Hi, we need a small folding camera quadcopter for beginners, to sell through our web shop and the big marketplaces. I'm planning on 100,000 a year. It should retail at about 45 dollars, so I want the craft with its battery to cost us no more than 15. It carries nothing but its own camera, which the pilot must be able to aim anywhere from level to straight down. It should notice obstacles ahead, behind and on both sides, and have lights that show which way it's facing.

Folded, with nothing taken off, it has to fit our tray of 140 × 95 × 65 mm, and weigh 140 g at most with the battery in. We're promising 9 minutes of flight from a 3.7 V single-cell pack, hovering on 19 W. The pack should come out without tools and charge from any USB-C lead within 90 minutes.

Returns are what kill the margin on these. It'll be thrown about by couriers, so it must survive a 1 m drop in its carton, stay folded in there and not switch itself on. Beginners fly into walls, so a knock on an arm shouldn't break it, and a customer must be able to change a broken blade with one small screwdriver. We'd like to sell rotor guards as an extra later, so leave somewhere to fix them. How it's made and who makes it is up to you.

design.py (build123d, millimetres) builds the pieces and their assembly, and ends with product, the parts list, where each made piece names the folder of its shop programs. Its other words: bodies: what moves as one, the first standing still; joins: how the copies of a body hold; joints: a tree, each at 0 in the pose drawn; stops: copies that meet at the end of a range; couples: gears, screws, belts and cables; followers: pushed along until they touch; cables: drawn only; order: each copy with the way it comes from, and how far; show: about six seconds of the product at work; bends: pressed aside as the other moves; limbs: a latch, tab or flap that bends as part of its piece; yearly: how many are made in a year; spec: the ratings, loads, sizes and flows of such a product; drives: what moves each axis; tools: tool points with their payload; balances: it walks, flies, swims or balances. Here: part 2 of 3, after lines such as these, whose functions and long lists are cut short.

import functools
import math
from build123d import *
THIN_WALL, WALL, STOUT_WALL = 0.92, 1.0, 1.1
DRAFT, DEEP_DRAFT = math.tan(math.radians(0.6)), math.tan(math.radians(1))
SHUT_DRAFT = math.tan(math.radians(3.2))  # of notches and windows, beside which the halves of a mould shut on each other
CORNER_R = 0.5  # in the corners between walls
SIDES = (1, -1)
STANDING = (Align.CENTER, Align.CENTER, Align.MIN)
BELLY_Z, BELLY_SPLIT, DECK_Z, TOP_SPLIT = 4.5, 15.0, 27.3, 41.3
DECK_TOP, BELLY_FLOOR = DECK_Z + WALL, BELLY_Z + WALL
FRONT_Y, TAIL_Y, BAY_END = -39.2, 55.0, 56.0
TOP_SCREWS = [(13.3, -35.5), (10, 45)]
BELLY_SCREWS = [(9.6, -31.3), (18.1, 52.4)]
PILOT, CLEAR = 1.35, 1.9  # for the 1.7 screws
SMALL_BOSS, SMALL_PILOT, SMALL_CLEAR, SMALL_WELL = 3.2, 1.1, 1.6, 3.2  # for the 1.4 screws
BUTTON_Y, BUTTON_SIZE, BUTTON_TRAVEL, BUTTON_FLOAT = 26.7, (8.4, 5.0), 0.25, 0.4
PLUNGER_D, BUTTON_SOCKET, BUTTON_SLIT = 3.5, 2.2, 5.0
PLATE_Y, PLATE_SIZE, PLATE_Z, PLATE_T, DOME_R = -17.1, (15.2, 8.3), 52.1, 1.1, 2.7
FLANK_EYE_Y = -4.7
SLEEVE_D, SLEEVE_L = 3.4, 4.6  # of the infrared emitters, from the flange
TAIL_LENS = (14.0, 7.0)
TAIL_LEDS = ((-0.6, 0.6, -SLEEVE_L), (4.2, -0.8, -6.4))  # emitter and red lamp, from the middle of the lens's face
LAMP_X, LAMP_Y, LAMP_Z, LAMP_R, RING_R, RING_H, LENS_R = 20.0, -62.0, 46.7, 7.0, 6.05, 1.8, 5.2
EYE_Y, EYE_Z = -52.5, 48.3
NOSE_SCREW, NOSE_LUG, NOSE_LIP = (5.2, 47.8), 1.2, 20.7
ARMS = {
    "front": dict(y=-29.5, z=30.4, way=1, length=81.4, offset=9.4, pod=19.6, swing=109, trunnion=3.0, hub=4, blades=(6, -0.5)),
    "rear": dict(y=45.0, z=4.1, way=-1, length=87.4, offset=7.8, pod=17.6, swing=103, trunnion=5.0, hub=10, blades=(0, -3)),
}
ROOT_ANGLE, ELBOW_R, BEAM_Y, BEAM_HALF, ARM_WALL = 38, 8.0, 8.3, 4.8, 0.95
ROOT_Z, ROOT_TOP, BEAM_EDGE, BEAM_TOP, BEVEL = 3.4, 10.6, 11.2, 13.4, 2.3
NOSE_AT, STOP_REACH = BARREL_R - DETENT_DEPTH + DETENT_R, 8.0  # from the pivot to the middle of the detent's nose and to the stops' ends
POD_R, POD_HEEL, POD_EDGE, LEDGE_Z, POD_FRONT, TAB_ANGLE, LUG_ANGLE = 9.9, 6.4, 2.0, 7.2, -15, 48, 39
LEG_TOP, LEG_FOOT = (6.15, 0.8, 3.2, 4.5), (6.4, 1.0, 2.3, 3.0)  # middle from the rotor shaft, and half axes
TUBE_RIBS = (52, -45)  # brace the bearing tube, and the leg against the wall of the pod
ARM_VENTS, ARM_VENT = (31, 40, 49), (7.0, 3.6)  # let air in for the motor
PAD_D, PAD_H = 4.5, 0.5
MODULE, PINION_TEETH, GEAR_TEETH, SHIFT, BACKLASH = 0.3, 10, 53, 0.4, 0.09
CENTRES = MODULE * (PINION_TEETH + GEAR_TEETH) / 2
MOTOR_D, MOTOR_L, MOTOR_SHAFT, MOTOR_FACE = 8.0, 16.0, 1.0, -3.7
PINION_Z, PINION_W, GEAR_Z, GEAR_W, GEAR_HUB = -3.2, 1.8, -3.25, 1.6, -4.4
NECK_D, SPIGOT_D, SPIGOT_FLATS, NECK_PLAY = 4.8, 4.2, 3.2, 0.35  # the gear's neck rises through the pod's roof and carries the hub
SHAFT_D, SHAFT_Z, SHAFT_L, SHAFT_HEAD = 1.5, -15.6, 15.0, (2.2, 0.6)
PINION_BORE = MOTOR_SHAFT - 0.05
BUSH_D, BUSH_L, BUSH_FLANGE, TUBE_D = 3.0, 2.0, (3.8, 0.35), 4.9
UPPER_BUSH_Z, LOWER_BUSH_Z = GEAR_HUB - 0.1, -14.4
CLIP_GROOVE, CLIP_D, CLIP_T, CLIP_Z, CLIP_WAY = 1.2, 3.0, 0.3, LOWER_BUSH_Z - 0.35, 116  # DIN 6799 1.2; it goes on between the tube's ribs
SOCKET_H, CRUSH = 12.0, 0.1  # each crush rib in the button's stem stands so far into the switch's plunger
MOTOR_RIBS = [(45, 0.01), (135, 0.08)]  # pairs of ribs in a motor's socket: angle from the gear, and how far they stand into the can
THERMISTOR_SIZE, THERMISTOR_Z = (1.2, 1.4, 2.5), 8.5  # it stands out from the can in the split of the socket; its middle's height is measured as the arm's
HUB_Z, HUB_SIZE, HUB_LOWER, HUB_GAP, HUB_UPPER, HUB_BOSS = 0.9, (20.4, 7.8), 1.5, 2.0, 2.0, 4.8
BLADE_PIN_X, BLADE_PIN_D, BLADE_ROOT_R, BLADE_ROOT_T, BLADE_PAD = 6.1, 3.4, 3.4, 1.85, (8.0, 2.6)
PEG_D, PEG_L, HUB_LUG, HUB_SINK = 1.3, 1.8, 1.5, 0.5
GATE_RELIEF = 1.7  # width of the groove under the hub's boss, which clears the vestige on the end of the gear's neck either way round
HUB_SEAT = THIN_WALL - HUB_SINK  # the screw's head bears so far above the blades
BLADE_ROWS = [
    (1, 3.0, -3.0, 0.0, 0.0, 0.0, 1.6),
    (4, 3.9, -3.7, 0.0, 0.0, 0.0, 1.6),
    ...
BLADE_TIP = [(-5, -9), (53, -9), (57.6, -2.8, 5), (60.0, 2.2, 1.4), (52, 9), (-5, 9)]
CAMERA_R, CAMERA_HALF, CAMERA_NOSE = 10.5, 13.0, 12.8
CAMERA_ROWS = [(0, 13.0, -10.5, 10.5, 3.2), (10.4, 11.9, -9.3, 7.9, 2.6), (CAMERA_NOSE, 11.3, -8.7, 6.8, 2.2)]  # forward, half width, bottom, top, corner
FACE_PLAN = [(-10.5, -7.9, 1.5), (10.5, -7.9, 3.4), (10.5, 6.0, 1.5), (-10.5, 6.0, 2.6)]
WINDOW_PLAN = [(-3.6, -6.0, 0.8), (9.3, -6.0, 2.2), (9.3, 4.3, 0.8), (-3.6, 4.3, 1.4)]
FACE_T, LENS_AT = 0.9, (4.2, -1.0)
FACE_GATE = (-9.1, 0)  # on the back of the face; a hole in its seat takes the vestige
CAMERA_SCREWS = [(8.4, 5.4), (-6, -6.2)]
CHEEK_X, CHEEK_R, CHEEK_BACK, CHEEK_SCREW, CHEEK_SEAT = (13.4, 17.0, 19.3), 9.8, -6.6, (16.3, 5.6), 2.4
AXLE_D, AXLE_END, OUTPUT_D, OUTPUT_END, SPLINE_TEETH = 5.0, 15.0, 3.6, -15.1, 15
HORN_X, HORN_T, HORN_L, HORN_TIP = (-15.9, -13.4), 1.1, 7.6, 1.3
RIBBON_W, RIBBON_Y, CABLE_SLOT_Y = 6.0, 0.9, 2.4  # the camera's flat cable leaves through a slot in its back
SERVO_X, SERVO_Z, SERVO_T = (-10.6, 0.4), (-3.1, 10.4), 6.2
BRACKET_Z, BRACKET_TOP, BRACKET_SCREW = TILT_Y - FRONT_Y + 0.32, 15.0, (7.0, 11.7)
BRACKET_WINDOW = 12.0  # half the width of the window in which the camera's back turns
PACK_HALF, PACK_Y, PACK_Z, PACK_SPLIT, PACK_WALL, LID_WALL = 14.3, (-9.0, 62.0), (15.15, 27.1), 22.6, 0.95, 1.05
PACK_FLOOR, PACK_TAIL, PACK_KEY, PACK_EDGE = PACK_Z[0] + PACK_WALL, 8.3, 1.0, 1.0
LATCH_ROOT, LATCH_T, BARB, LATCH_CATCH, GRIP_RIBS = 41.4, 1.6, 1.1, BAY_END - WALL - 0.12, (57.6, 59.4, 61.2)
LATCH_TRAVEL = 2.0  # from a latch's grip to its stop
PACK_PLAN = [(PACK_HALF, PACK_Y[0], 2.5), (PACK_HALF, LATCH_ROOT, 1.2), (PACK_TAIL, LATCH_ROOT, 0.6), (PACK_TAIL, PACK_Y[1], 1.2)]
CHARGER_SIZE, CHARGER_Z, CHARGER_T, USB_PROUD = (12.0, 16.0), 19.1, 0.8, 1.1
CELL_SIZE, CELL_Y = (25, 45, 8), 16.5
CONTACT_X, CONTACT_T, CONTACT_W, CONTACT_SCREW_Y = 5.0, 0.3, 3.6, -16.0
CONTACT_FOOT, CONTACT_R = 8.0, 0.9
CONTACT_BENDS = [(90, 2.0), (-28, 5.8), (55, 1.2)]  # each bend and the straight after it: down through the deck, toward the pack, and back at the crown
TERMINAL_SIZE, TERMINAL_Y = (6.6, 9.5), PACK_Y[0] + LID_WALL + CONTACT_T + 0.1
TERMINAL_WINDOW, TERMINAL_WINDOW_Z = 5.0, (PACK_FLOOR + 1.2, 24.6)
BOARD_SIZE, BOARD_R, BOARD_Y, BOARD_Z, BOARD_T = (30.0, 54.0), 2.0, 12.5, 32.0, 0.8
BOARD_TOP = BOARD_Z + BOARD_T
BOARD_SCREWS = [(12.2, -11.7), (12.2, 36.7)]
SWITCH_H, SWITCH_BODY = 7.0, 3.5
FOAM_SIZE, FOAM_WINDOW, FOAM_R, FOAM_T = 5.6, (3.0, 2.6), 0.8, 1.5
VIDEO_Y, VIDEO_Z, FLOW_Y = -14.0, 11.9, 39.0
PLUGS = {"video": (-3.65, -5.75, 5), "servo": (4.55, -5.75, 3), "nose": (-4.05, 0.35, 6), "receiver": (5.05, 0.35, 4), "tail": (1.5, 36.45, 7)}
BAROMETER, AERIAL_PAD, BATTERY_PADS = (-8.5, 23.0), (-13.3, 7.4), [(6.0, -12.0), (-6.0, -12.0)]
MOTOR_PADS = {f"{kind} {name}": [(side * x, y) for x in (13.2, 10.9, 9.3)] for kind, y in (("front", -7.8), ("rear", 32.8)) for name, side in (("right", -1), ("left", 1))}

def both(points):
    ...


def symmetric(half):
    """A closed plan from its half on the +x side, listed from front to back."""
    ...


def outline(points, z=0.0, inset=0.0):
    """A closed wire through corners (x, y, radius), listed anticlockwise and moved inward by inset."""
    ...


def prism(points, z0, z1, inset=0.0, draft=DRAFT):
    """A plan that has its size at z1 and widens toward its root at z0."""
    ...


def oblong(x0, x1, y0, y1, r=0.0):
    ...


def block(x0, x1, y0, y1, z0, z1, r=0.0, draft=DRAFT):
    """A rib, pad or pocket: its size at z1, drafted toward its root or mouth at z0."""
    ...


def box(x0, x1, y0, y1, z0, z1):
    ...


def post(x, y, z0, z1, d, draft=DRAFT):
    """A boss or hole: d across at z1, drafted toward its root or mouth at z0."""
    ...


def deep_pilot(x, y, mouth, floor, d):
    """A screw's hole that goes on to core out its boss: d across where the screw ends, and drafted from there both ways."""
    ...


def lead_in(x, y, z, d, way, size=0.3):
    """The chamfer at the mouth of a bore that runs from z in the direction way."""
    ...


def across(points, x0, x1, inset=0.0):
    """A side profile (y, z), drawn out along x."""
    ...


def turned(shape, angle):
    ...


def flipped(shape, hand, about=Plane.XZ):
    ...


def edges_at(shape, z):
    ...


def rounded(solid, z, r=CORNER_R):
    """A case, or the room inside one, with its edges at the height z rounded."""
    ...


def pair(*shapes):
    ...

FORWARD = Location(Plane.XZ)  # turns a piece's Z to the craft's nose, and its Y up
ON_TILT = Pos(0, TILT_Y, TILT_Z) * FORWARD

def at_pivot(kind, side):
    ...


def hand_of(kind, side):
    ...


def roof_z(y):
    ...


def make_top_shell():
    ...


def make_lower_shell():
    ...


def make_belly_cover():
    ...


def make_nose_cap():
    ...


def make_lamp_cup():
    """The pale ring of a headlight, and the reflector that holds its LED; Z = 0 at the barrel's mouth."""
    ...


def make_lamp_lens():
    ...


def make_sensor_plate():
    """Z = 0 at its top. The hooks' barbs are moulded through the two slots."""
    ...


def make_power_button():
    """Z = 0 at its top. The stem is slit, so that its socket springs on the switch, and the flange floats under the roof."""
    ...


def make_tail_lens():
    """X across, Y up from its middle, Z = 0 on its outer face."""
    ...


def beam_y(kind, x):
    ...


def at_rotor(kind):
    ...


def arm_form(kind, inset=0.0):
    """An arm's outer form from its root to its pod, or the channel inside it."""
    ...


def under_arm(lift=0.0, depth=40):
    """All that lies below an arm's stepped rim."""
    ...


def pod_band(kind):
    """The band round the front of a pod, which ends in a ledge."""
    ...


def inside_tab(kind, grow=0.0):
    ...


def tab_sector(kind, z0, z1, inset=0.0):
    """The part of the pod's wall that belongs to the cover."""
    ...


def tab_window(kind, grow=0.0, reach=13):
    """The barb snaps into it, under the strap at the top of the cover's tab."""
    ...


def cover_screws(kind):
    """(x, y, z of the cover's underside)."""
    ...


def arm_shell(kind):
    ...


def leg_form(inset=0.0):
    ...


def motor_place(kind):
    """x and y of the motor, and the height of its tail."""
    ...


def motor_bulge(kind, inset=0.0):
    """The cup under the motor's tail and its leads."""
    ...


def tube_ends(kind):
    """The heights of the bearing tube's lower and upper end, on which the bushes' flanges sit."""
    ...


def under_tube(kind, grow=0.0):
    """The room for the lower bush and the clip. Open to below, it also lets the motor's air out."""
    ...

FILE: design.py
@functools.cache
def arm_cover(kind):
    """It carries the motor and both bushes of the rotor shaft, so that one moulding sets the gears' centres."""
    arm = ARMS[kind]
    x, y, (low, high) = arm["length"], arm["offset"], tube_ends(kind)
    motor_x, _, tail = motor_place(kind)
    with BuildPart() as cover:
        add((arm_form(kind, ARM_WALL + 0.1) & under_arm(THIN_WALL)) - under_arm())
        add(turned(box(-9, STOP_REACH + 0.7, -9, 9, 0, 9), ROOT_ANGLE), mode=Mode.SUBTRACT)
        add((pod_band(kind) & tab_sector(kind, -1, LEDGE_Z - 0.05, 0.1)) - inside_tab(kind) - tab_window(kind))
        add([motor_bulge(kind), post(motor_x, y, 0.5, tail + SOCKET_H, MOTOR_D + 2.15, DEEP_DRAFT), post(x, y, 0.5, high, TUBE_D, DEEP_DRAFT)])
        add(block(x - 5, x - 2, y - 0.5, y + 0.5, 0.5, tail + SOCKET_H - 0.1))
        gusset = prism([(2, 0.5), (6, 0.5), (6, 1.5), (3.2, high - 2.5), (2, high - 2.5)], -1, 1, draft=0).moved(FORWARD) & block(1, 7, -0.45, 0.45, 0, high - 2)
        ribs = [turned(gusset, angle) for angle in TUBE_RIBS]
        if kind == "front":
            add(leg_form())
            add(leg_form(0.9), mode=Mode.SUBTRACT)
            ribs = [turned(block(2, POD_R - ARM_WALL - 0.3, -0.45, 0.45, 0.5, LEDGE_Z + 2.2), angle) for angle in TUBE_RIBS]
            ribs += [turned(block(8, POD_R + 0.3, -0.4, 0.4, 0.5, LEDGE_Z - 0.3), TUBE_RIBS[1])]
            ribs += [block(-21.6, -CENTRES - 3, side * 1.5, side * 2.4, 0.5, 2.2) for side in SIDES]
        add([rib.moved(at_rotor(kind)) for rib in ribs])
        # vents along the beam and beside the motor
        add([block(at, at + ARM_VENT[0], beam_y(kind, at + 3) - ARM_VENT[1] / 2, beam_y(kind, at + 3) + ARM_VENT[1] / 2, -1, 2, 1.2, 0) for at in ARM_VENTS], mode=Mode.SUBTRACT)
        add([block(x - 4.5, x + 0.5, y + side * 4.2, y + side * 6.6, -1, 2, 0.8, 0) for side in SIDES], mode=Mode.SUBTRACT)
        add(post(motor_x, y, tail + SOCKET_H + 1, tail, MOTOR_D + 0.04), mode=Mode.SUBTRACT)
        # the ribs toward the gear locate the motor; those beside the split press it against them
        for angle, grip in MOTOR_RIBS:
            crush = box(MOTOR_D / 2 - grip, MOTOR_D / 2 + 0.4, -1, 1, tail - 0.2, tail + SOCKET_H - 0.5) & block(0, MOTOR_D, -0.12, 0.12, tail - 1, tail + SOCKET_H)
            add([turned(crush, side * angle).moved(Pos(motor_x, y)) for side in SIDES])
        add(lead_in(motor_x, y, tail + SOCKET_H, MOTOR_D - 0.4, -1, 0.55), mode=Mode.SUBTRACT)
        add(block(motor_x - 7, motor_x + 2.5, y - 1, y + 1, tail + SOCKET_H + 1, tail - 0.6, 0.6), mode=Mode.SUBTRACT)  # splits the socket and lets the leads out
        add([under_tube(kind), post(x, y, high, low, BUSH_D - 0.4)], mode=Mode.SUBTRACT)
        for z, way in ((low, 1), (high, -1)):
            add([post(x, y, z - way, z + way * 1.8, BUSH_D - 0.04, 0), lead_in(x, y, z, BUSH_D, way, 0.15)], mode=Mode.SUBTRACT)
        for sx, sy, sz in cover_screws(kind):
            add(post(sx, sy, sz + 0.5, sz + 2.3, SMALL_WELL + 1.9))
            add([post(sx, sy, sz - 1, sz + 1.3, SMALL_WELL), post(sx, sy, sz, sz + 3, SMALL_CLEAR, 0)], mode=Mode.SUBTRACT)
    return cover.part


def make_front_right_arm():
    return arm_shell("front")


def make_front_left_arm():
    return mirror(arm_shell("front"), Plane.XZ)


def make_rear_left_arm():
    return arm_shell("rear")


def make_rear_right_arm():
    return mirror(arm_shell("rear"), Plane.XZ)


def make_front_right_cover():
    return arm_cover("front")


def make_front_left_cover():
    return mirror(arm_cover("front"), Plane.XZ)


def make_rear_left_cover():
    return arm_cover("rear")


def make_rear_right_cover():
    return mirror(arm_cover("rear"), Plane.XZ)


# ---------------------------------------------------------------- rotor drives and rotors

def gear_outline(teeth, shift, addendum):
    """Involute teeth of 20 degrees, the first on +X."""
    angle = math.radians(20)
    pitch = MODULE * teeth / 2
    base, root, tip = pitch * math.cos(angle), pitch + MODULE * (shift - 1.25), pitch + MODULE * (shift + addendum)
    involute = lambda a: math.tan(a) - a
    half = lambda r: (MODULE * (math.pi / 2 + 2 * shift * math.tan(angle)) - BACKLASH / 2) / (2 * pitch) + involute(angle) - involute(math.acos(min(base / r, 1)))
    low, edges = base if base > root + 0.05 else root, []
    for k in range(teeth):
        spot = lambda r, side, k=k: Vector(r, 0).rotate(Axis.Z, 360 * k / teeth + side * math.degrees(half(r)))
        for side in (-1, 1):
            edges.append(Edge.make_three_point_arc(spot(low, side), spot((low + tip) / 2, side), spot(tip, side)))
            edges += [Edge.make_line(spot(root, side), spot(low, side))] if low > root else []
        edges += [Edge.make_line(spot(tip, -1), spot(tip, 1)), Edge.make_line(spot(root, 1), spot(root, -1, k + 1))]
    return Face(Wire(edges))


def make_pinion():
    with BuildPart() as pinion:
        extrude(gear_outline(PINION_TEETH, SHIFT, 0.9), PINION_W, dir=(0, 0, 1))
        add([post(0, 0, -1, PINION_W + 1, PINION_BORE, 0), lead_in(0, 0, 0, PINION_BORE, 1, 0.15)], mode=Mode.SUBTRACT)
    return pinion.part


def spigot(z0, z1, play=0.0):
    """The two flats by which the gear drives the hub."""
    return post(0, 0, z0, z1, SPIGOT_D + play, 0) & box(-3, 3, -(SPIGOT_FLATS + play) / 2, (SPIGOT_FLATS + play) / 2, z0, z1)


def make_rotor_gear():
    """Moulded over the head of its shaft; Z = 0 under the teeth. The neck's shoulder carries the hub, and its end takes the hub's screw."""
    shoulder, end = HUB_Z - GEAR_Z, HUB_Z + HUB_LOWER + HUB_GAP - HUB_SINK - 0.05 - GEAR_Z
    with BuildPart() as gear:
        extrude(gear_outline(GEAR_TEETH, -SHIFT, 1.0), GEAR_W, dir=(0, 0, 1))
        add(post(0, 0, -1, GEAR_W - 0.9, 13.2), mode=Mode.SUBTRACT)
        with PolarLocations(4.6, 5):
            Hole(1.5)
        add([post(0, 0, GEAR_W - 0.5, GEAR_HUB - GEAR_Z, 3.5), post(0, 0, 1, shoulder, NECK_D - 0.06), spigot(shoulder, end)])
        chamfer(gear.edges().group_by(Axis.Z)[-1], 0.25)
        add(post(0, 0, end + 0.1, end - 3.6, SMALL_PILOT), mode=Mode.SUBTRACT)
        add(make_rotor_shaft().moved(Pos(0, 0, SHAFT_Z - GEAR_Z)), mode=Mode.SUBTRACT)
    return gear.part


def make_rotor_shaft():
    """Head and knurl lock it in the gear. The plain end goes down through the bushes, and a clip in its groove takes the rotor's thrust."""
    # The knurl is drawn plain
    r, (head_d, head_h), groove = SHAFT_D / 2, SHAFT_HEAD, CLIP_Z - SHAFT_Z
    foot = [(0, 0), (r - 0.2, 0), (r, 0.2), (r, groove), (CLIP_GROOVE / 2, groove), (CLIP_GROOVE / 2, groove + CLIP_T + 0.04), (r, groove + CLIP_T + 0.04)]
    with BuildPart() as shaft:
        with BuildSketch(Plane.XZ):
            Polygon(*foot, (r, SHAFT_L - head_h), (head_d / 2, SHAFT_L - head_h), (head_d / 2, SHAFT_L), (0, SHAFT_L), align=None)
        revolve(axis=Axis.Z)
    return shaft.part


def stadium(z0, z1, inset=0.0):
    length, width = (size / 2 for size in HUB_SIZE)
    return prism(oblong(-length, length, -width, width, width - 0.3), z0, z1, inset)


def make_hub_lower():
    """It sits on the gear's shoulder; the blades drop over its two pins."""
    top = HUB_LOWER + HUB_GAP
    with BuildPart() as hub:
        add(stadium(HUB_LOWER, 0))
        add(pair(post(BLADE_PIN_X, 0, 0.5, top, BLADE_PIN_D, 0)))
        chamfer(hub.edges().group_by(Axis.Z)[-1], 0.15)
        add(spigot(-1, HUB_LOWER + 1, 0.1), mode=Mode.SUBTRACT)
        add(pair(post(BLADE_PIN_X, 0, -1, top + 1, PEG_D + 0.2, 0)), mode=Mode.SUBTRACT)
    return hub.part


def make_hub_upper():
    """Z = 0 on the face over the blades' roots. Its pegs enter the blade pins, and one screw from above clamps both halves to the gear."""
    reach, width = HUB_SIZE[0] / 2 - 0.6, HUB_SIZE[1] / 2 - 0.6
    with BuildPart() as hub:
        add(stadium(0, HUB_UPPER))
        fillet(hub.edges().group_by(Axis.Z)[-1], 0.4)
        add(stadium(HUB_UPPER + 1, WALL, WALL + 0.05), mode=Mode.SUBTRACT)
        add([block(-reach, reach, -0.5, 0.5, 0.5, HUB_UPPER), post(0, 0, 0.5, HUB_UPPER, HUB_BOSS), post(0, 0, 0.5, -HUB_SINK, HUB_BOSS)])
        add(block(-HUB_BOSS, HUB_BOSS, -GATE_RELIEF / 2, GATE_RELIEF / 2, -1, 0), mode=Mode.SUBTRACT)
        add(pair(block(BLADE_PIN_X - 0.5, BLADE_PIN_X + 0.5, -width, width, 0.5, HUB_UPPER), post(BLADE_PIN_X, 0, 0.5, -PEG_L, PEG_D, 0)))
        chamfer(hub.edges().group_by(Axis.Z)[0], 0.25)
        add([block(-0.5, 0.5, side * (SPIGOT_D / 2 + 0.1), side * (width + 0.5), 0.5, -HUB_LUG, 0.3) for side in SIDES])  # these stop the folding blades
        add([post(0, 0, HUB_UPPER + 1, HUB_SEAT, SMALL_WELL - 0.3), post(0, 0, -HUB_SINK - 0.1, 1, SMALL_CLEAR, 0)], mode=Mode.SUBTRACT)
    return hub.part


def blade_rows(count=31):
    """The blade's sections at even steps, on curves that never overshoot the rows."""
    steps = [b[0] - a[0] for a, b in zip(BLADE_ROWS, BLADE_ROWS[1:])]
    rates = [[(v - u) / h for u, v in zip(a, b)] for a, b, h in zip(BLADE_ROWS, BLADE_ROWS[1:], steps)]
    slopes = [rates[0], *([2 * p * q / (p + q) if p * q > 0 else 0 for p, q in zip(a, b)] for a, b in zip(rates, rates[1:])), rates[-1]]
    for i in range(count):
        x = BLADE_ROWS[0][0] + i * sum(steps) / (count - 1)
        k = max(k for k in range(len(steps)) if BLADE_ROWS[k][0] <= x)
        t, h = (x - BLADE_ROWS[k][0]) / steps[k], steps[k]
        yield [(1 + 2 * t) * (1 - t) ** 2 * a + t * (1 - t) ** 2 * h * p + t * t * (3 - 2 * t) * b + t * t * (t - 1) * h * q for a, b, p, q in zip(*BLADE_ROWS[k:k + 2], *slopes[k:k + 2])]


def blade_line(row, lift=0.0, land=0.0):
    """Trailing edge, middle and leading edge of a blade's camber line, or of a face lift above it."""
    x, lead, trail, lead_z, trail_z, camber, _ = row
    return [Vector(x, trail, trail_z + land), Vector(x, (lead + trail) / 2, (lead_z + trail_z) / 2 + camber + lift), Vector(x, lead, lead_z + land)]


@functools.cache
def make_blade_a():
    """Turns anticlockwise seen from above: X along it from its pin, the leading edge toward +Y."""
    sections = []
    for row in blade_rows():
        upper, lower = (blade_line(row, side * row[6] / 2, side * max(row[6] - 0.3, 0.7) / 2) for side in SIDES)
        sections.append(Wire([Edge.make_spline(upper), Edge.make_line(upper[2], lower[2]), Edge.make_spline(lower[::-1]), Edge.make_line(lower[0], upper[0])]))
    with BuildPart() as blade:
        add(Solid.make_loft(sections))
        add(prism(BLADE_TIP, -7, 4, draft=0), mode=Mode.INTERSECT)
        Cylinder(BLADE_ROOT_R, BLADE_ROOT_T)
        add(block(-1, BLADE_PAD[0], -BLADE_PAD[1], BLADE_PAD[1], -0.3, BLADE_ROOT_T / 2, 2))
        Hole(BLADE_PIN_D / 2 + 0.1)
    return blade.part


def make_blade_b():
    return mirror(make_blade_a(), Plane.XZ)


# ---------------------------------------------------------------- camera

@functools.cache
def camera_front_form(inset=0.0):
    rows = [(z - (1.9 if z == CAMERA_NOSE else 0) * inset / STOUT_WALL - (z == 0) * inset, *rest) for z, *rest in CAMERA_ROWS]
    return Solid.make_loft([outline(oblong(-half, half, low, high, r), z, inset) for z, half, low, high, r in rows], ruled=True)


@functools.cache
def camera_rear_form(inset=0.0):
    r, half = CAMERA_R - inset, CAMERA_HALF - inset
    drum = Solid.revolve(Face(outline([(-half - 1, 0), (half + 1, 0), (half + 1, r), (-half - 1, r)])), 360, Axis.X)
    drum = (drum & block(-half + 0.2, half - 0.2, -12, 12, inset, -11, draft=0.2 / 11)).solid()
    return drum.fillet(CAMERA_ROWS[0][4] - inset, [edge for edge in drum.edges() if edge.length > 27])


def camera_axle(d, x0, x1):
    return Solid.make_cylinder(d / 2, x1 - x0, Plane((x0, 0, 0), z_dir=(1, 0, 0)))


def camera_bores():
    """The trunnion's hollow, and the seat of the servo's neck."""
    return [camera_axle(AXLE_D - 2.1, 10, AXLE_END + 1), camera_axle(5.06, -CAMERA_HALF - 1, -10)]


def cable_slot(grow=0.0):
    """It runs round a quarter of the drum, so that the cables lie still while the camera tilts, and is open at the joint to lay them in."""
    half = RIBBON_W / 2 + 0.3 + grow
    return block(LENS_AT[0] - half, LENS_AT[0] + half, -12, CABLE_SLOT_Y + grow, 1, -12)


def camera_vents(grow=0.0):
    return [box(x - 0.55 - grow, x + 0.55 + grow, 8.4, 12, -1.6 - grow, 1.6 + grow) for x in (-7.5, -5, -2.5, 0, 2.5, 5)]


@functools.cache
def make_camera_front():
    floor = CAMERA_NOSE - 1.9
    with BuildPart() as half:
        add(camera_front_form())
        add(camera_axle(AXLE_D, 11, AXLE_END) & box(0, 20, -5, 5, 0, 5))
        add(camera_front_form(STOUT_WALL), mode=Mode.SUBTRACT)
        inside = [post(x, y, floor + 0.5, 0, SMALL_BOSS) for x, y in CAMERA_SCREWS]
        inside += [block(SERVO_X[0] + 1, SERVO_X[1] - 1, side * (SERVO_T / 2 + 0.1), side * (SERVO_T / 2 + 1.2), floor + 0.5, 5) for side in SIDES]
        inside += [block(x - 1.3, x + 1.3, y * 0.62, y * 1.6, floor + 0.5, 5.2) for x, y in CAMERA_SCREWS]
        inside += [block(-8, -2, -1, 1, floor + 0.5, SERVO_Z[1])]
        add([feature & camera_front_form(WALL / 2) for feature in inside])
        add(prism(FACE_PLAN, CAMERA_NOSE + 1, CAMERA_NOSE - FACE_T, -0.05) - prism(WINDOW_PLAN, CAMERA_NOSE - 2, CAMERA_NOSE - 0.15, 0.05), mode=Mode.SUBTRACT)
        add([post(*LENS_AT, 5, 15, 4.7, 0), lead_in(*LENS_AT, CAMERA_NOSE - 0.15, 4.7, -1, 0.7)], mode=Mode.SUBTRACT)
        add(post(*FACE_GATE, floor - 0.1, CAMERA_NOSE, 1.8, 0), mode=Mode.SUBTRACT)
        add([deep_pilot(x, y, 0, 7, SMALL_PILOT) for x, y in CAMERA_SCREWS], mode=Mode.SUBTRACT)
        add(camera_bores(), mode=Mode.SUBTRACT)
        add(camera_vents(), mode=Mode.SUBTRACT)
    return half.part


@functools.cache
def make_camera_rear():
    with BuildPart() as half:
        add(camera_rear_form())
        add(camera_axle(AXLE_D, 11, AXLE_END) & box(0, 20, -5, 5, -5, 0))
        add(camera_rear_form(STOUT_WALL), mode=Mode.SUBTRACT)
        inside = [post(x, y, -11, 0, SMALL_WELL + 2.2) for x, y in CAMERA_SCREWS] + [block(-7, -5.9, -2.5, 2.5, -11, SERVO_Z[0] - 0.03)]
        add([feature & camera_rear_form(WALL / 2) for feature in inside])
        add(box(-20, 20, -20, 20, 0, 2), mode=Mode.SUBTRACT)
        for x, y in CAMERA_SCREWS:
            add([post(x, y, -12, -STOUT_WALL, SMALL_WELL), post(x, y, -2, 1, SMALL_CLEAR, 0)], mode=Mode.SUBTRACT)
        add(camera_bores(), mode=Mode.SUBTRACT)
        add([*camera_vents(), cable_slot()], mode=Mode.SUBTRACT)
    return half.part


def make_camera_face():
    with BuildPart() as face:
        add(prism(FACE_PLAN, CAMERA_NOSE - FACE_T, CAMERA_NOSE + 0.1))
        add(prism(WINDOW_PLAN, CAMERA_NOSE + 1, CAMERA_NOSE - 2, draft=0), mode=Mode.SUBTRACT)
    return face.part


@functools.cache
def cheek_form(inset=0.0):
    """The left cheek's outer form, or the room inside it: a half drum that runs straight back to the bracket."""
    back, sections = CHEEK_BACK - inset, []
    for x, r in ((CHEEK_X[0] - 1, CHEEK_R - inset), (CHEEK_X[1] - 0.3 * inset, CHEEK_R - inset), (CHEEK_X[2] + 1, CHEEK_R - 2.5 - 1.5 * inset)):
        edge = r - back * DRAFT * 1.5
        arc = Edge.make_three_point_arc((x, r, 0), (x, 0, r), (x, -r, 0))
        sections.append(Wire([arc, *Wire.make_polygon([(x, -r, 0), (x, -edge, back), (x, edge, back), (x, r, 0)], close=False).edges()]))
    return (Solid.make_loft(sections, ruled=True) & block(CHEEK_X[0] + 0.17 + inset, CHEEK_X[2] - 0.17 - inset, -12, 12, back - 1, CHEEK_R + 0.5)).solid()


def horn_arm(x0, x1, play=0.0):
    """The servo horn's tapered arm, which points forward."""
    root, tip = AXLE_D / 2 - 0.05 + play, HORN_TIP + play
    return across([(-root, 0), (root, 0), (tip, HORN_L + play, 1), (-tip, HORN_L + play, 1)], x0, x1)


def cheek(play, pads=(), pockets=()):
    """A slot from behind ends in the seat of the axle."""
    (x, y), r = CHEEK_SCREW, AXLE_D / 2 + play
    with BuildPart() as cup:
        add(cheek_form())
        room = cheek_form(STOUT_WALL)
        add(room.fillet(CORNER_R, room.faces().sort_by(Axis.X)[0].edges().sort_by(Axis.Z)[1:]), mode=Mode.SUBTRACT)
        add([pad & cheek_form(WALL / 2) for pad in (block(CHEEK_X[0], CHEEK_X[2], y - 2.75, 12, 12, CHEEK_SEAT - STOUT_WALL), *pads)])
        add([post(x, y, 12, CHEEK_SEAT, SMALL_WELL), post(x, y, 0, 4, SMALL_CLEAR, 0)], mode=Mode.SUBTRACT)
        add([camera_axle(2 * r, 12, 15.2), block(12, 15.2, -r, r, CHEEK_BACK - 1, 0, draft=SHUT_DRAFT), *pockets], mode=Mode.SUBTRACT)
    return cup.part


def make_left_cheek():
    """The camera's trunnion runs in the round end of its slot."""
    return cheek(0.1)


def make_right_cheek():
    """Its slot holds the hub of the servo's horn, and a pocket behind the wall wedges the horn's arm."""
    face = -HORN_X[0] - HORN_T - 0.1
    return mirror(cheek(0.02, [block(CHEEK_X[0], 16.9, -3, 3.2, 12, 3.5)], [horn_arm(face, 0.05 - HORN_X[0], 0.02)]), Plane.YZ)


def bracket_post(z0, z1, inset=0.0):
    plan = [(CHEEK_X[0], -CHEEK_R - 0.1, 0.6), (CHEEK_X[1], -CHEEK_R - 0.1, 2), (CHEEK_X[2], -8, 2), (CHEEK_X[2], 9, 2), (17.6, BRACKET_TOP, 1.5), (CHEEK_X[0], BRACKET_TOP, 0.6)]
    return prism(plan, z0, z1, inset)


@functools.cache
def make_camera_bracket():
    plate, (x, y) = BRACKET_Z + STOUT_WALL, CHEEK_SCREW
    with BuildPart() as bracket:
        add(block(-14, 14, -CHEEK_R, BRACKET_TOP - 0.1, BRACKET_Z, plate))
        add(pair(bracket_post(BRACKET_Z, CHEEK_BACK)))
        fillet([edge for edge in edges_at(bracket, plate) if edge.length > 20 and abs(edge.center().X) > 1], CORNER_R)
        add(pair(rounded(bracket_post(CHEEK_BACK + 1, plate, STOUT_WALL + 0.05), plate) - block(12, 20, 8.8, 9.9, -20, CHEEK_BACK)), mode=Mode.SUBTRACT)
        add(pair(post(x, y, plate - 0.5, CHEEK_SEAT - STOUT_WALL, 3.2), block(14, 18.7, y - 1.3, y + 1.3, plate - 0.5, CHEEK_BACK - 0.1)))
        add(pair(deep_pilot(x, y, CHEEK_SEAT - STOUT_WALL, -5, SMALL_PILOT)), mode=Mode.SUBTRACT)
        add(pair(block(14, 18.7, -7.7, -6.3, plate - 0.5, CHEEK_BACK - 0.1), block(14.8, 17, -7.55, -6.45, plate, CHEEK_BACK + 2)))  # these locate the cheeks
        # fingers close the cheeks' slots behind the trunnion and the servo's horn
        add([flipped(block(13.5, 14.6, -2.4, 2.4, plate - 0.5, -1.5) - camera_axle(AXLE_D + play, 12, 16), side, Plane.YZ) for side, play in ((1, 0.2), (-1, 0.06))])
        add([post(sx, sy, BRACKET_Z - 1, plate + 1, CLEAR, 0) for sx, sy in both([BRACKET_SCREW])], mode=Mode.SUBTRACT)
        add(block(-BRACKET_WINDOW, BRACKET_WINDOW, -7.5, 8.5, BRACKET_Z - 1, plate + 1, 2, 0), mode=Mode.SUBTRACT)  # the way of the camera's cables
    return bracket.part


# ---------------------------------------------------------------- battery pack

def pack_form(z, inset=0.0):
    """The case from its joint to the face at z, or the room inside it. Its round edges lead it into the bay."""
    way = math.copysign(1, z - PACK_SPLIT)
    form = prism(symmetric(PACK_PLAN), z - way * inset, PACK_SPLIT - way * bool(inset), inset, -DRAFT)
    return rounded(form, z - way * inset, CORNER_R if inset else PACK_EDGE)


def terminal_windows(z, grow=0.0):
    """From the case's joint to the height z."""
    half = TERMINAL_WINDOW / 2 + grow
    return pair(block(CONTACT_X - half, CONTACT_X + half, PACK_Y[0] - 0.8, PACK_Y[0] + 1.5, z + math.copysign(grow, z - PACK_SPLIT), PACK_SPLIT, draft=-SHUT_DRAFT))


def usb_window(grow=0.0):
    """For the USB-C receptacle, 8.94 x 3.26."""
    return block(-4.55 - grow, 4.55 + grow, PACK_Y[1] - 1.5, PACK_Y[1] + 0.5, PACK_SPLIT + 1, CHARGER_Z - 0.05 - grow, draft=SHUT_DRAFT)


def pack_latch():
    """A spring arm outside the closed case. Finger and thumb pinch the ribbed ends of both to free the pack, and draw it out by them."""
    x, end = PACK_HALF, PACK_Y[1]
    barb = [(x, LATCH_CATCH - 3.6), (x + BARB, LATCH_CATCH - 0.5), (x + BARB, LATCH_CATCH), (x, LATCH_CATCH)]
    grip = [corner for y in GRIP_RIBS for corner in ((x, y - 0.6), (x + 0.5, y - 0.5), (x + 0.5, y + 0.1), (x, y + 0.6))]
    root = [(x - LATCH_T, LATCH_ROOT, CORNER_R), (x - LATCH_T - 1, LATCH_ROOT), (x - LATCH_T - 1, LATCH_ROOT - 2), (x, LATCH_ROOT - 2)]
    plan = [*root, *barb, *grip, (x, end), (x - LATCH_T, end)]
    return prism(plan, PACK_Z[0], PACK_SPLIT, draft=-DRAFT)


def latch_stop():
    """A rib on the case behind the middle of a latch's grip. Once the barb is free, it takes the rest of the pinch."""
    y = GRIP_RIBS[1]
    return block(PACK_TAIL - PACK_EDGE - 0.2, PACK_HALF - LATCH_T - LATCH_TRAVEL, y - 0.6, y + 0.6, PACK_Z[0], PACK_SPLIT, draft=-DRAFT)


@functools.cache
def make_pack_base():
    root, (width, length) = PACK_FLOOR - 0.4, CHARGER_SIZE
    board_end, tab = PACK_Y[1] - USB_PROUD - length, ((0.5, PACK_SPLIT), (LID_WALL + 0.04, PACK_SPLIT + 1.2))
    with BuildPart() as base:
        add([pack_form(PACK_Z[0]), *pair(pack_latch(), latch_stop())])
        add(pack_form(PACK_Z[0], PACK_WALL), mode=Mode.SUBTRACT)
        add(terminal_windows(TERMINAL_WINDOW_Z[0]), mode=Mode.SUBTRACT)
        seat = TERMINAL_SIZE[0] / 2 + 0.1
        add(pair(block(CONTACT_X - seat, CONTACT_X + seat, TERMINAL_Y - CONTACT_T - 0.02, TERMINAL_Y + 1, PACK_FLOOR + 1, PACK_FLOOR)), mode=Mode.SUBTRACT)  # the terminals stand on the floor
        add(usb_window(), mode=Mode.SUBTRACT)
        add(block(-0.5, 0.5, 20, 30, root, PACK_Z[0] - PACK_KEY))  # the key: upside down, the pack stops short of the contacts
        add(pair(block(CONTACT_X - 1.5, CONTACT_X + 1.5, TERMINAL_Y + 0.1, TERMINAL_Y + 1.1, root, PACK_SPLIT - 0.5)))  # these back the terminals
        # a wall between cell and charger takes the push of the plug; the charger lies on four ribs, between tabs that also locate the lid
        add(block(-4.3, 4.3, board_end - 1.05, board_end - 0.1, root, PACK_SPLIT))
        for y in (board_end + 3, board_end + length - 3):
            add(pair(block(4.3, PACK_TAIL - 0.5, y - 0.5, y + 0.5, root, CHARGER_Z - CHARGER_T)))
            add(pair(*[block(width / 2 + 0.15, PACK_TAIL - inset, y - 0.6, y + 0.6, root, top) for inset, top in tab]))
        add([block(-1, 1, PACK_Y[0] + inset, PACK_Y[0] + 2.2, root, top) for inset, top in tab])
    return base.part


@functools.cache
def make_pack_lid():
    with BuildPart() as lid:
        add(pack_form(PACK_Z[1]))
        add(pack_form(PACK_Z[1], LID_WALL), mode=Mode.SUBTRACT)
        add(terminal_windows(TERMINAL_WINDOW_Z[1]), mode=Mode.SUBTRACT)
    return lid.part


def make_pack_terminal():
    with BuildPart() as terminal:
        with BuildSketch():
            RectangleRounded(*TERMINAL_SIZE, 0.6)
        extrude(amount=CONTACT_T)
    return terminal.part

def contact_path():
    """For each bend: the point of the contact's underside and the heading before it, its centre, its angle and the straight after it."""
    spot, heading, steps = Vector(0, CONTACT_FOOT / 2, 0), 0, []
    for bend, length in CONTACT_BENDS:
        radius = CONTACT_R if bend > 0 else -CONTACT_R - CONTACT_T
        centre = spot + Vector(0, 0, -radius).rotate(Axis.X, -heading)
        steps.append((spot, heading, centre, bend, length))
        heading += bend
        spot = centre + Vector(0, length, radius).rotate(Axis.X, -heading)
    return steps


def make_bay_contact():
    """A spring leaf on a foot, as it sits against the pack; free, its second bend is tighter and the crown stands 0.7 further aft. Z = 0 under the foot, about the screw hole."""
    with BuildPart() as contact:
        add(box(-CONTACT_W / 2, CONTACT_W / 2, -CONTACT_FOOT / 2, CONTACT_FOOT / 2, 0, CONTACT_T))
        for spot, heading, centre, bend, length in contact_path():
            section = Face(outline(oblong(-CONTACT_W / 2, CONTACT_W / 2, 0, CONTACT_T))).moved(Pos(spot) * Rot(90 - heading, 0, 0))
            hinge = Axis(centre, (-math.copysign(1, bend), 0, 0))
            add([Solid.revolve(section, abs(bend), hinge), Solid.extrude(section.rotate(hinge, abs(bend)), Vector(0, length, 0).rotate(Axis.X, -heading - bend))])
        add(post(0, 0, -0.1, 1, SMALL_CLEAR, 0), mode=Mode.SUBTRACT)
    return contact.part


def make_flight_board():
    with BuildPart() as board:
        with BuildSketch():
            RectangleRounded(*BOARD_SIZE, BOARD_R)
            with Locations(*[(x, y - BOARD_Y) for x, y in both(BOARD_SCREWS)]):
                Circle(SMALL_CLEAR / 2, mode=Mode.SUBTRACT)
        extrude(amount=BOARD_T)
    return board.part


def make_barometer_frame():
    """Frame and pad keep light and the rotors' draught off the pressure sensor."""
    with BuildPart() as frame:
        with BuildSketch():
            RectangleRounded(FOAM_SIZE, FOAM_SIZE, FOAM_R)
            RectangleRounded(*FOAM_WINDOW, FOAM_R / 2, mode=Mode.SUBTRACT)
        extrude(amount=FOAM_T)
    return frame.part


def make_barometer_pad():
    with BuildPart() as pad:
        with BuildSketch():
            RectangleRounded(FOAM_SIZE, FOAM_SIZE, FOAM_R)
        extrude(amount=FOAM_T)
    return pad.part


# ---------------------------------------------------------------- bought parts

def make_screw(d, length):
    """Pan head with a cross recess, for plastics."""
    head, height = round(1.9 * d, 1), 0.83 * d
    with BuildPart() as screw:
        with BuildSketch(Plane.XZ):
            Polygon((0, -length), (0.1 * d, -length), (d / 2, 0.8 * d - length), (d / 2, 0), (head / 2, 0), (head / 2, 0.48 * d), (0.35 * head, height), (0, height), align=None)
        revolve(axis=Axis.Z)
        with BuildSketch(Plane.XY.offset(height)):
            Rectangle(d, 0.25 * d)
            Rectangle(0.25 * d, d)
        extrude(amount=-0.5 * d, mode=Mode.SUBTRACT)
    return screw.part


def make_led(d, height):
    """Flange on Z = 0; the leads are cropped to 4."""
    with BuildPart() as led:
        add([post(0, 0, 0, 1, d + 0.8, 0), post(0, 0, 1, height - d / 2, d, 0)])
        with Locations((0, 0, height - d / 2)):
            Sphere(d / 2, arc_size1=0, align=STANDING)
        add(pair(box(1.0, 1.5, -0.25, 0.25, -4, 0)))
    return led.part


def make_emitter_sleeve():
    """Black sleeving, shrunk over the emitter and shut behind it: only the tip shines, and none of its light gets into the body."""
    with BuildPart() as sleeve:
        add([post(0, 0, -0.3, 1.2, 4.2, 0), post(0, 0, 1.2, SLEEVE_L, SLEEVE_D, 0)])
        add([post(0, 0, 0, 1, 3.8, 0), post(0, 0, 1, SLEEVE_L, 3, 0), *pair(box(1.0, 1.5, -0.25, 0.25, -1, 0))], mode=Mode.SUBTRACT)
    return sleeve.part


def make_motor_can():
    with BuildPart() as can:
        add(post(0, 0, -MOTOR_L, 0, MOTOR_D, 0))
        fillet(can.edges().group_by(Axis.Z)[-1], 0.4)
        add(post(0, 0, 0, 0.4, 2.4, 0))
        add([post(0, 0, -MOTOR_L, -MOTOR_L + 0.4, MOTOR_D - 1, 0), post(0, 0, 1, 2 - MOTOR_L, MOTOR_SHAFT + 0.06, 0)], mode=Mode.SUBTRACT)
    return can.part


def make_motor_shaft():
    with BuildPart() as shaft:
        add(post(0, 0, 3 - MOTOR_L, PINION_Z + PINION_W - MOTOR_FACE, MOTOR_SHAFT, 0))
        chamfer(shaft.edges().group_by(Axis.Z)[-1], 0.1)
    return shaft.part


def make_thermistor():
    """About the motor's axis, with Z = 0 at its middle. Its resin fits the can."""
    (depth, width, height), r = THERMISTOR_SIZE, MOTOR_D / 2
    with BuildPart() as thermistor:
        add(box(-r - depth, 0.2 - r, -width / 2, width / 2, -height / 2, height / 2))
        add(post(0, 0, -height, height, MOTOR_D, 0), mode=Mode.SUBTRACT)
    return thermistor.part


def make_bush():
    """Z = 0 on the flange's running face."""
    with BuildPart() as bush:
        add([post(0, 0, 0, BUSH_FLANGE[1], BUSH_FLANGE[0], 0), post(0, 0, 0, BUSH_L, BUSH_D, 0)])
        chamfer(bush.edges().group_by(Axis.Z)[-1], 0.2)
        Hole(SHAFT_D / 2 + 0.02)
    return bush.part


def make_shaft_clip():
    """It opens toward -X."""
    with BuildPart() as clip:
        with BuildSketch():
            Circle(CLIP_D / 2)
            Circle(CLIP_GROOVE / 2, mode=Mode.SUBTRACT)
            Polygon((0, -0.5), (0, 0.5), (-0.6, 0.5), (-2, 1), (-2, -1), (-0.6, -0.5), align=None, mode=Mode.SUBTRACT)
        extrude(amount=CLIP_T)
    return clip.part


def make_foot_pad():
    with BuildPart() as pad:
        add(post(0, 0, 0, -PAD_H, PAD_D - 0.5, 0.5))
    return pad.part


def make_servo_case():
    """The case without lugs that is sold for building in; the camera's halves clamp it."""
    with BuildPart() as case:
        add([box(*SERVO_X, -SERVO_T / 2, SERVO_T / 2, *SERVO_Z), camera_axle(5, -CAMERA_HALF - 0.1, SERVO_X[0])])
        add(camera_axle(OUTPUT_D + 0.06, -14, -8), mode=Mode.SUBTRACT)
    return case.part


def spline(x0, x1, play=0.0):
    turns = [(2 * math.pi * (k + step) / SPLINE_TEETH, OUTPUT_D / 2 + play - depth) for k in range(SPLINE_TEETH) for step, depth in ((0, 0), (0.5, 0.25))]
    return across([(r * math.cos(turn), r * math.sin(turn)) for turn, r in turns], x0, x1)


def make_servo_output():
    with BuildPart() as output:
        add([camera_axle(OUTPUT_D, -CAMERA_HALF - 0.2, -8.05), spline(OUTPUT_END, -CAMERA_HALF)])
        add(camera_axle(SMALL_PILOT, OUTPUT_END, OUTPUT_END + 4), mode=Mode.SUBTRACT)
    return output.part


def make_servo_horn():
    with BuildPart() as horn:
        add([camera_axle(AXLE_D, *HORN_X), horn_arm(HORN_X[0], HORN_X[0] + HORN_T)])
        add([spline(OUTPUT_END, HORN_X[1], 0.01), camera_axle(SMALL_CLEAR, *HORN_X)], mode=Mode.SUBTRACT)
    return horn.part


def make_camera_module():
    """Z = 0 on the shoulder under the lens barrel."""
    with BuildPart() as module:
        add([box(-3.25, 3.25, -3.25, 3.25, -3.5, 0), post(0, 0, 0, 1.1, 4.6, 0)])
        add(lead_in(0, 0, 1.1, 2.4, -1, 0.5), mode=Mode.SUBTRACT)
    return module.part


def make_video_board():
    with BuildPart() as board:
        add([box(-11, 11, -14, 14, 0, 0.8), box(-8, 8, -6, 8, 0.8, 2.6), box(LENS_AT[0] - 4, LENS_AT[0] + 4, -13, -10, 0.8, 2.0), box(-4, 4, 10, 13, 0.8, 2.0)])
    return board.part


def make_cell():
    with BuildPart() as cell:
        Box(*CELL_SIZE, align=STANDING)
        fillet(cell.edges().filter_by(Axis.Y), 1.5)
    return cell.part


def make_charger():
    """Z = 0 on the board's top, Y = 0 at the mouth of its USB-C receptacle."""
    with BuildPart() as charger:
        width, length = CHARGER_SIZE
        add(box(-width / 2, width / 2, -USB_PROUD - length, -USB_PROUD, -CHARGER_T, 0))
        add([box(-2, 2, -12.3, -8.3, 0, 2), box(-3, 3, -16, -13, 0, 1)])  # its coil and its chips
        with BuildSketch(Plane.XZ):
            with Locations((0, 1.63)):
                SlotOverall(8.94, 3.26)
        extrude(amount=7.3)
        with BuildSketch(Plane.XZ):
            with Locations((0, 1.63)):
                SlotOverall(8.34, 2.56)
                Rectangle(6.7, 0.7, mode=Mode.SUBTRACT)
        extrude(amount=6.2, mode=Mode.SUBTRACT)
    return charger.part


def make_receiver():
    with BuildPart() as receiver:
        add(box(-2.5, 2.5, -2.2, 2.2, -2.4, 0))
        Sphere(1.6, arc_size1=0, align=STANDING)
    return receiver.part


def make_receiver_shield():
    """Shuts the receiver's back and sides, so that it sees through the dome alone."""
    with BuildPart() as shield:
        add(box(-2.7, 2.7, -2.4, 2.4, -2.6, 0))
        add([box(-2.5, 2.5, -2.2, 2.2, -2.4, 0), *[post(1.27 * k, 0, -3, -2, 0.5, 0) for k in (-1, 0, 1)]], mode=Mode.SUBTRACT)
    return shield.part


def make_switch_body():
    with BuildPart() as body:
        add(box(-3, 3, -3, 3, 0, SWITCH_BODY))
        add([box(s * 2.9, s * 4.5, y - 0.35, y + 0.35, 0, 0.3) for s in SIDES for y in (-2.25, 2.25)])
        add(post(0, 0, SWITCH_BODY - 0.8 - BUTTON_TRAVEL, 4, 3.7, 0), mode=Mode.SUBTRACT)
    return body.part


def make_switch_plunger():
    with BuildPart() as plunger:
        add(post(0, 0, SWITCH_BODY - 0.8, SWITCH_H, PLUNGER_D, 0))
        chamfer(plunger.edges().group_by(Axis.Z)[-1], 0.15)
    return plunger.part


def make_plug(poles):
    """JST SH, top entry: the socket with its keyed plug in it."""
    half = poles / 2
    with BuildPart() as plug:
        add([box(-half - 1, half + 1, -1.45, 1.45, 0, 4.25), box(-half - 0.5, half + 0.5, -1.2, 1.2, 4.25, 5.6), box(-half - 1.4, half + 1.4, -1.2, 1.2, 5.6, 6.3)])
    return plug.part


# ---------------------------------------------------------------- places

CORNERS = {"front right": ("front", -1), "front left": ("front", 1), "rear right": ("rear", -1), "rear left": ("rear", 1)}
UP, DOWN = Rot(0, 0, 0), Rot(180, 0, 0)
BLADE_Z = HUB_Z + HUB_LOWER + HUB_GAP / 2


def on_arm(corner, x, y, z):
    kind, side = CORNERS[corner]
    return at_pivot(kind, side) * Pos(x, y * hand_of(kind, side), z)


def on_pod(corner, z, back=0.0):
    arm = ARMS[CORNERS[corner][0]]
    return on_arm(corner, arm["length"] - back, arm["offset"], arm["pod"] + z)


def spin_of(corner):
    """1 where the rotor turns anticlockwise, seen from above."""
    return hand_of(*CORNERS[corner])


def hub_turn(corner):
    """The hub lies across the folded arm, its +X end outboard."""
    return spin_of(corner) * (90 + ARMS[CORNERS[corner][0]]["hub"])


def on_hub(corner, z):
    return on_pod(corner, z) * Rot(0, 0, hub_turn(corner))


def blade_fold(corner, k):
    """How far blade k (0 outboard, 1 inboard) lies turned from radial, anticlockwise."""
    arm = ARMS[CORNERS[corner][0]]
    return spin_of(corner) * ((90, -90)[k] + arm["blades"][k] - arm["hub"])


def on_blade(corner, k):
    return on_hub(corner, BLADE_Z) * Rot(0, 0, 180 * k) * Pos(BLADE_PIN_X, 0, 0) * Rot(0, 0, blade_fold(corner, k))


def on_clip(corner):
    return on_pod(corner, CLIP_Z) * Rot(0, 0, spin_of(corner) * CLIP_WAY)


def on_foot(corner):
    kind = CORNERS[corner][0]
    arm = ARMS[kind]
    x, y = (arm["length"] + LEG_FOOT[0], arm["offset"] + LEG_FOOT[1]) if kind == "front" else motor_place(kind)[:2]
    return on_arm(corner, x, y, PAD_H - arm["z"])


ON_LAMPS = [Pos(side * LAMP_X, LAMP_Y, LAMP_Z) * FORWARD for side in SIDES]
ON_TAIL = Pos(0, TAIL_Y, TOP_SPLIT - TAIL_LENS[1] / 2) * Rot(0, 0, 180) * FORWARD
ON_EMITTERS = [Pos(0, EYE_Y + 4.6, EYE_Z) * FORWARD, *[Pos(side * 15.15, FLANK_EYE_Y, TOP_SPLIT) * Rot(0, side * 90, 0) for side in SIDES], ON_TAIL * Pos(*TAIL_LEDS[0])]
ON_BOARD = Pos(0, 0, BOARD_TOP)
ON_PLUG = {name: ON_BOARD * Pos(x, y) for name, (x, y, _) in PLUGS.items()}


if __name__ == "__main__":
    long_screw, screw, sleeve, clip = make_screw(1.7, 5), make_screw(1.4, 4), make_emitter_sleeve(), make_shaft_clip()
    led_3, led_5, bush, pad, module = make_led(3, 5.2), make_led(5, 8.6), make_bush(), make_foot_pad(), make_camera_module()
    can, motor_shaft, pinion, gear, shaft = make_motor_can(), make_motor_shaft(), make_pinion(), make_rotor_gear(), make_rotor_shaft()
    hub_lower, hub_upper, blade_a, blade_b = make_hub_lower(), make_hub_upper(), make_blade_a(), make_blade_b()
    cup, lens, contact, terminal, thermistor = make_lamp_cup(), make_lamp_lens(), make_bay_contact(), make_pack_terminal(), make_thermistor()
    assembly = Compound(children=[
        Location() * make_lower_shell(),  # Lower shell-1
        Location() * make_top_shell(),  # Top shell-1
        Location() * make_belly_cover(),  # Belly cover-1
        FORWARD * make_nose_cap(),  # Nose cap-1
        *[place * cup for place in ON_LAMPS],  # Lamp cup
        *[place * lens for place in ON_LAMPS],  # Lamp lens
        *[place * Pos(0, 0, -7) * led_5 for place in ON_LAMPS],  # Headlight LED
        *[place * led_3 for place in ON_EMITTERS],  # Infrared emitter
        *[place * sleeve for place in ON_EMITTERS],  # Emitter sleeve
        ON_TAIL * make_tail_lens(),  # Tail lens-1
        ON_TAIL * Pos(*TAIL_LEDS[1]) * led_3,  # Tail LED-1
        Pos(0, PLATE_Y, PLATE_Z) * make_sensor_plate(),  # Sensor plate-1
        Pos(0, PLATE_Y, PLATE_Z - PLATE_T) * make_receiver(),  # Infrared receiver-1
        Pos(0, PLATE_Y, PLATE_Z - PLATE_T) * make_receiver_shield(),  # Receiver shield-1
        Pos(0, BUTTON_Y, roof_z(BUTTON_Y)) * make_power_button(),  # Power button-1
        Pos(0, BOARD_Y, BOARD_Z) * make_flight_board(),  # Flight board-1
        ON_BOARD * Pos(0, BUTTON_Y) * make_switch_body(),  # Switch body-1
        ON_BOARD * Pos(0, BUTTON_Y) * make_switch_plunger(),  # Switch plunger-1
        ON_BOARD * Pos(*BAROMETER) * make_barometer_frame(),  # Barometer frame-1
        ON_BOARD * Pos(*BAROMETER, FOAM_T) * make_barometer_pad(),  # Barometer pad-1
        ON_PLUG["receiver"] * make_plug(PLUGS["receiver"][2]),  # Plug-1
        ON_PLUG["tail"] * make_plug(PLUGS["tail"][2]),  # Tail plug-1
        ON_PLUG["servo"] * make_plug(PLUGS["servo"][2]),  # Servo plug-1
        ON_PLUG["video"] * make_plug(PLUGS["video"][2]),  # Video plug-1
        ON_PLUG["nose"] * make_plug(PLUGS["nose"][2]),  # Nose plug-1
        Pos(0, VIDEO_Y, VIDEO_Z) * make_video_board(),  # Video board-1
        Pos(0, FLOW_Y, BELLY_FLOOR) * DOWN * module,  # Flow camera-1
        *[Pos(side * CONTACT_X, CONTACT_SCREW_Y, DECK_TOP) * contact for side in SIDES],  # Bay contact
        Location() * make_pack_base(),  # Pack base-1
        Location() * make_pack_lid(),  # Pack lid-1
        Pos(0, CELL_Y, PACK_FLOOR) * make_cell(),  # Cell-1
        Pos(0, PACK_Y[1], CHARGER_Z) * make_charger(),  # Charger-1
        *[Pos(side * CONTACT_X, TERMINAL_Y, PACK_FLOOR + TERMINAL_SIZE[1] / 2) * FORWARD * terminal for side in SIDES],  # Pack terminal
        ON_TILT * make_camera_bracket(),  # Camera bracket-1
        ON_TILT * make_left_cheek(),  # Left cheek-1
        ON_TILT * make_right_cheek(),  # Right cheek-1
        ON_TILT * make_camera_front(),  # Camera front-1
        ON_TILT * make_camera_rear(),  # Camera rear-1
        ON_TILT * make_camera_face(),  # Camera face-1
        ON_TILT * Pos(*LENS_AT, CAMERA_NOSE - 1.9) * module,  # Front camera-1
        ON_TILT * make_servo_case(),  # Servo case-1
        ON_TILT * make_servo_output(),  # Servo output-1
        ON_TILT * make_servo_horn(),  # Servo horn-1
        at_pivot("front", -1) * make_front_right_arm(),  # Front right arm-1
        at_pivot("front", 1) * make_front_left_arm(),  # Front left arm-1
        at_pivot("rear", -1) * make_rear_right_arm(),  # Rear right arm-1
        at_pivot("rear", 1) * make_rear_left_arm(),  # Rear left arm-1
        at_pivot("front", -1) * make_front_right_cover(),  # Front right cover-1
        at_pivot("front", 1) * make_front_left_cover(),  # Front left cover-1
        at_pivot("rear", -1) * make_rear_right_cover(),  # Rear right cover-1
        at_pivot("rear", 1) * make_rear_left_cover(),  # Rear left cover-1
        *[on_foot(corner) * pad for corner in CORNERS],  # Foot pad
        *[on_pod(corner, MOTOR_FACE, CENTRES) * can for corner in CORNERS],  # Motor can
        *[on_pod(corner, MOTOR_FACE, CENTRES) * motor_shaft for corner in CORNERS],  # Motor shaft
        *[on_arm(corner, *motor_place(kind)[:2], THERMISTOR_Z) * thermistor for corner, (kind, _) in CORNERS.items()],  # Thermistor
        *[on_pod(corner, PINION_Z, CENTRES) * Rot(0, 0, -hub_turn(corner) * GEAR_TEETH / PINION_TEETH) * pinion for corner in CORNERS],  # Pinion
        *[on_hub(corner, GEAR_Z) * gear for corner in CORNERS],  # Rotor gear
        *[on_pod(corner, SHAFT_Z) * shaft for corner in CORNERS],  # Rotor shaft
        *[on_pod(corner, z) * way * bush for corner in CORNERS for z, way in ((LOWER_BUSH_Z, UP), (UPPER_BUSH_Z, DOWN))],  # Bush
        *[on_clip(corner) * clip for corner in CORNERS],  # Shaft clip
        *[on_hub(corner, HUB_Z) * hub_lower for corner in CORNERS],  # Hub lower
        *[on_hub(corner, HUB_Z + HUB_LOWER + HUB_GAP) * hub_upper for corner in CORNERS],  # Hub upper
        *[on_blade(corner, k) * blade_a for corner in CORNERS if spin_of(corner) > 0 for k in (0, 1)],  # Blade A
        *[on_blade(corner, k) * blade_b for corner in CORNERS if spin_of(corner) < 0 for k in (0, 1)],  # Blade B
        *[on_hub(corner, HUB_Z + HUB_LOWER + HUB_GAP + HUB_SEAT) * screw for corner in CORNERS],  # Hub screw
        *[on_arm(corner, x, y, z + 1.3) * DOWN * screw for corner, (kind, _) in CORNERS.items() for x, y, z in cover_screws(kind)],  # Arm screw
        *[Pos(x, y, BOARD_TOP) * screw for x, y in both(BOARD_SCREWS)],  # Board screw
        *[Pos(side * CONTACT_X, CONTACT_SCREW_Y, DECK_TOP + CONTACT_T) * screw for side in SIDES],  # Contact screw
        *[ON_TILT * Pos(x, y, -STOUT_WALL) * DOWN * screw for x, y in CAMERA_SCREWS],  # Camera screw
        ON_TILT * Pos(HORN_X[0], 0, 0) * Rot(0, -90, 0) * screw,  # Horn screw-1
        *[ON_TILT * Pos(x, y, CHEEK_SEAT) * screw for x, y in both([CHEEK_SCREW])],  # Cheek screw
        *[Pos(x, y, TOP_SPLIT - WALL) * DOWN * long_screw for x, y in both(TOP_SCREWS)],  # Top screw
        *[Pos(x, y, BELLY_SPLIT - WALL) * DOWN * long_screw for x, y in both(BELLY_SCREWS)],  # Belly screw
        *[Pos(x, FRONT_Y + NOSE_LUG, z) * FORWARD * DOWN * long_screw for x, z in both([NOSE_SCREW])],  # Nose screw
        *[ON_TILT * Pos(x, y, BRACKET_Z + STOUT_WALL) * long_screw for x, y in both([BRACKET_SCREW])],  # Bracket screw
    ])


# ---------------------------------------------------------------- the product

def spot(place, x=0.0, y=0.0, z=0.0):
    return [round(v, 3) for v in (place * Pos(x, y, z)).position]


def lead(d, finish, *corners):
    """A cable through corners (body, point), each rounded to a little over three diameters."""
    points, through = [Vector(point) for _, point in corners], []
    ways = [(b - a).normalized() for a, b in zip(points, points[1:])]
    mark = lambda k, point, way: through.append([corners[k][0], [round(v, 3) for v in point], [round(v, 3) for v in way]])
    mark(0, points[0], ways[0])
    for k in range(1, len(points) - 1):
        room = min((points[k] - points[k - 1]).length * (0.9 if k == 1 else 0.48), (points[k + 1] - points[k]).length * (0.9 if k == len(points) - 2 else 0.48))
        reach = min(max(3.6 * d * math.tan(math.radians(ways[k - 1].get_angle(ways[k])) / 2), 0.5), room)
        mark(k, points[k] - ways[k - 1] * reach, ways[k - 1])
        mark(k, points[k] + ways[k] * reach, ways[k])
    mark(-1, points[-1], ways[-1])
    return {"d": d, "finish": finish, "through": through}


def fixed(*points):
    return [("frame", point) for point in points]


def motor_lead(corner, k):
    """From the board through the hollow trunnion, along the arm's channel and under the motor."""
    kind, side = CORNERS[corner]
    arm, body, lane = ARMS[kind], f"{corner} arm", SIDES[k]
    (x, y), near, turn = MOTOR_PADS[corner][k], 0.35 * lane, math.radians(ROOT_ANGLE)
    motor_x, motor_y, tail = motor_place(kind)
    last, over = cover_screws(kind)[1], ROOT_TOP + arm["trunnion"] + 1.1
    hinge = lambda *point: spot(on_arm(corner, *point))
    if kind == "front":
        way = fixed((x, y, BOARD_TOP), (x, y, 37), (x, -18 - k, arm["z"] + over), hinge(near, -9.5 + near, over), hinge(near, 0, over))
    else:
        way = fixed((x, y, BOARD_TOP), (x, y, 37), (side * 16.3, 41 - near * 1.6, 37), (side * 16.3, 41 - near * 1.6, 24.5), hinge(near, -4.6, 18), hinge(near, 0, 18))
    along = lambda a, z: (a * math.cos(turn) - near * math.sin(turn), a * math.sin(turn) + near * math.cos(turn), z)
    channel = [(near, 0, 7.9), along(6, 7.9), along(11, 7.6), (14.5, BEAM_Y + 2.4 * lane, 7.9), (21, BEAM_Y + 2.5 * lane, 7.9), (last[0] - 4, last[1] + 2.5 * lane, 5), (last[0] + 2.5, last[1] + 2.5 * lane, 5)]
    channel += [(motor_x - 6.2, motor_y + near, 4), (motor_x - 6.2, motor_y + near, tail - 0.3), (motor_x - 2.5, motor_y + near, tail - 0.3), (motor_x - 0.5, motor_y + near, tail + 0.4)]
    colours = ("red", "blue") if spin_of(corner) > 0 else ("white", "black")  # red and blue on the motors that turn clockwise
    return lead(0.6, f"{colours[k]} plastic", *way, *[(body, hinge(*point)) for point in channel])
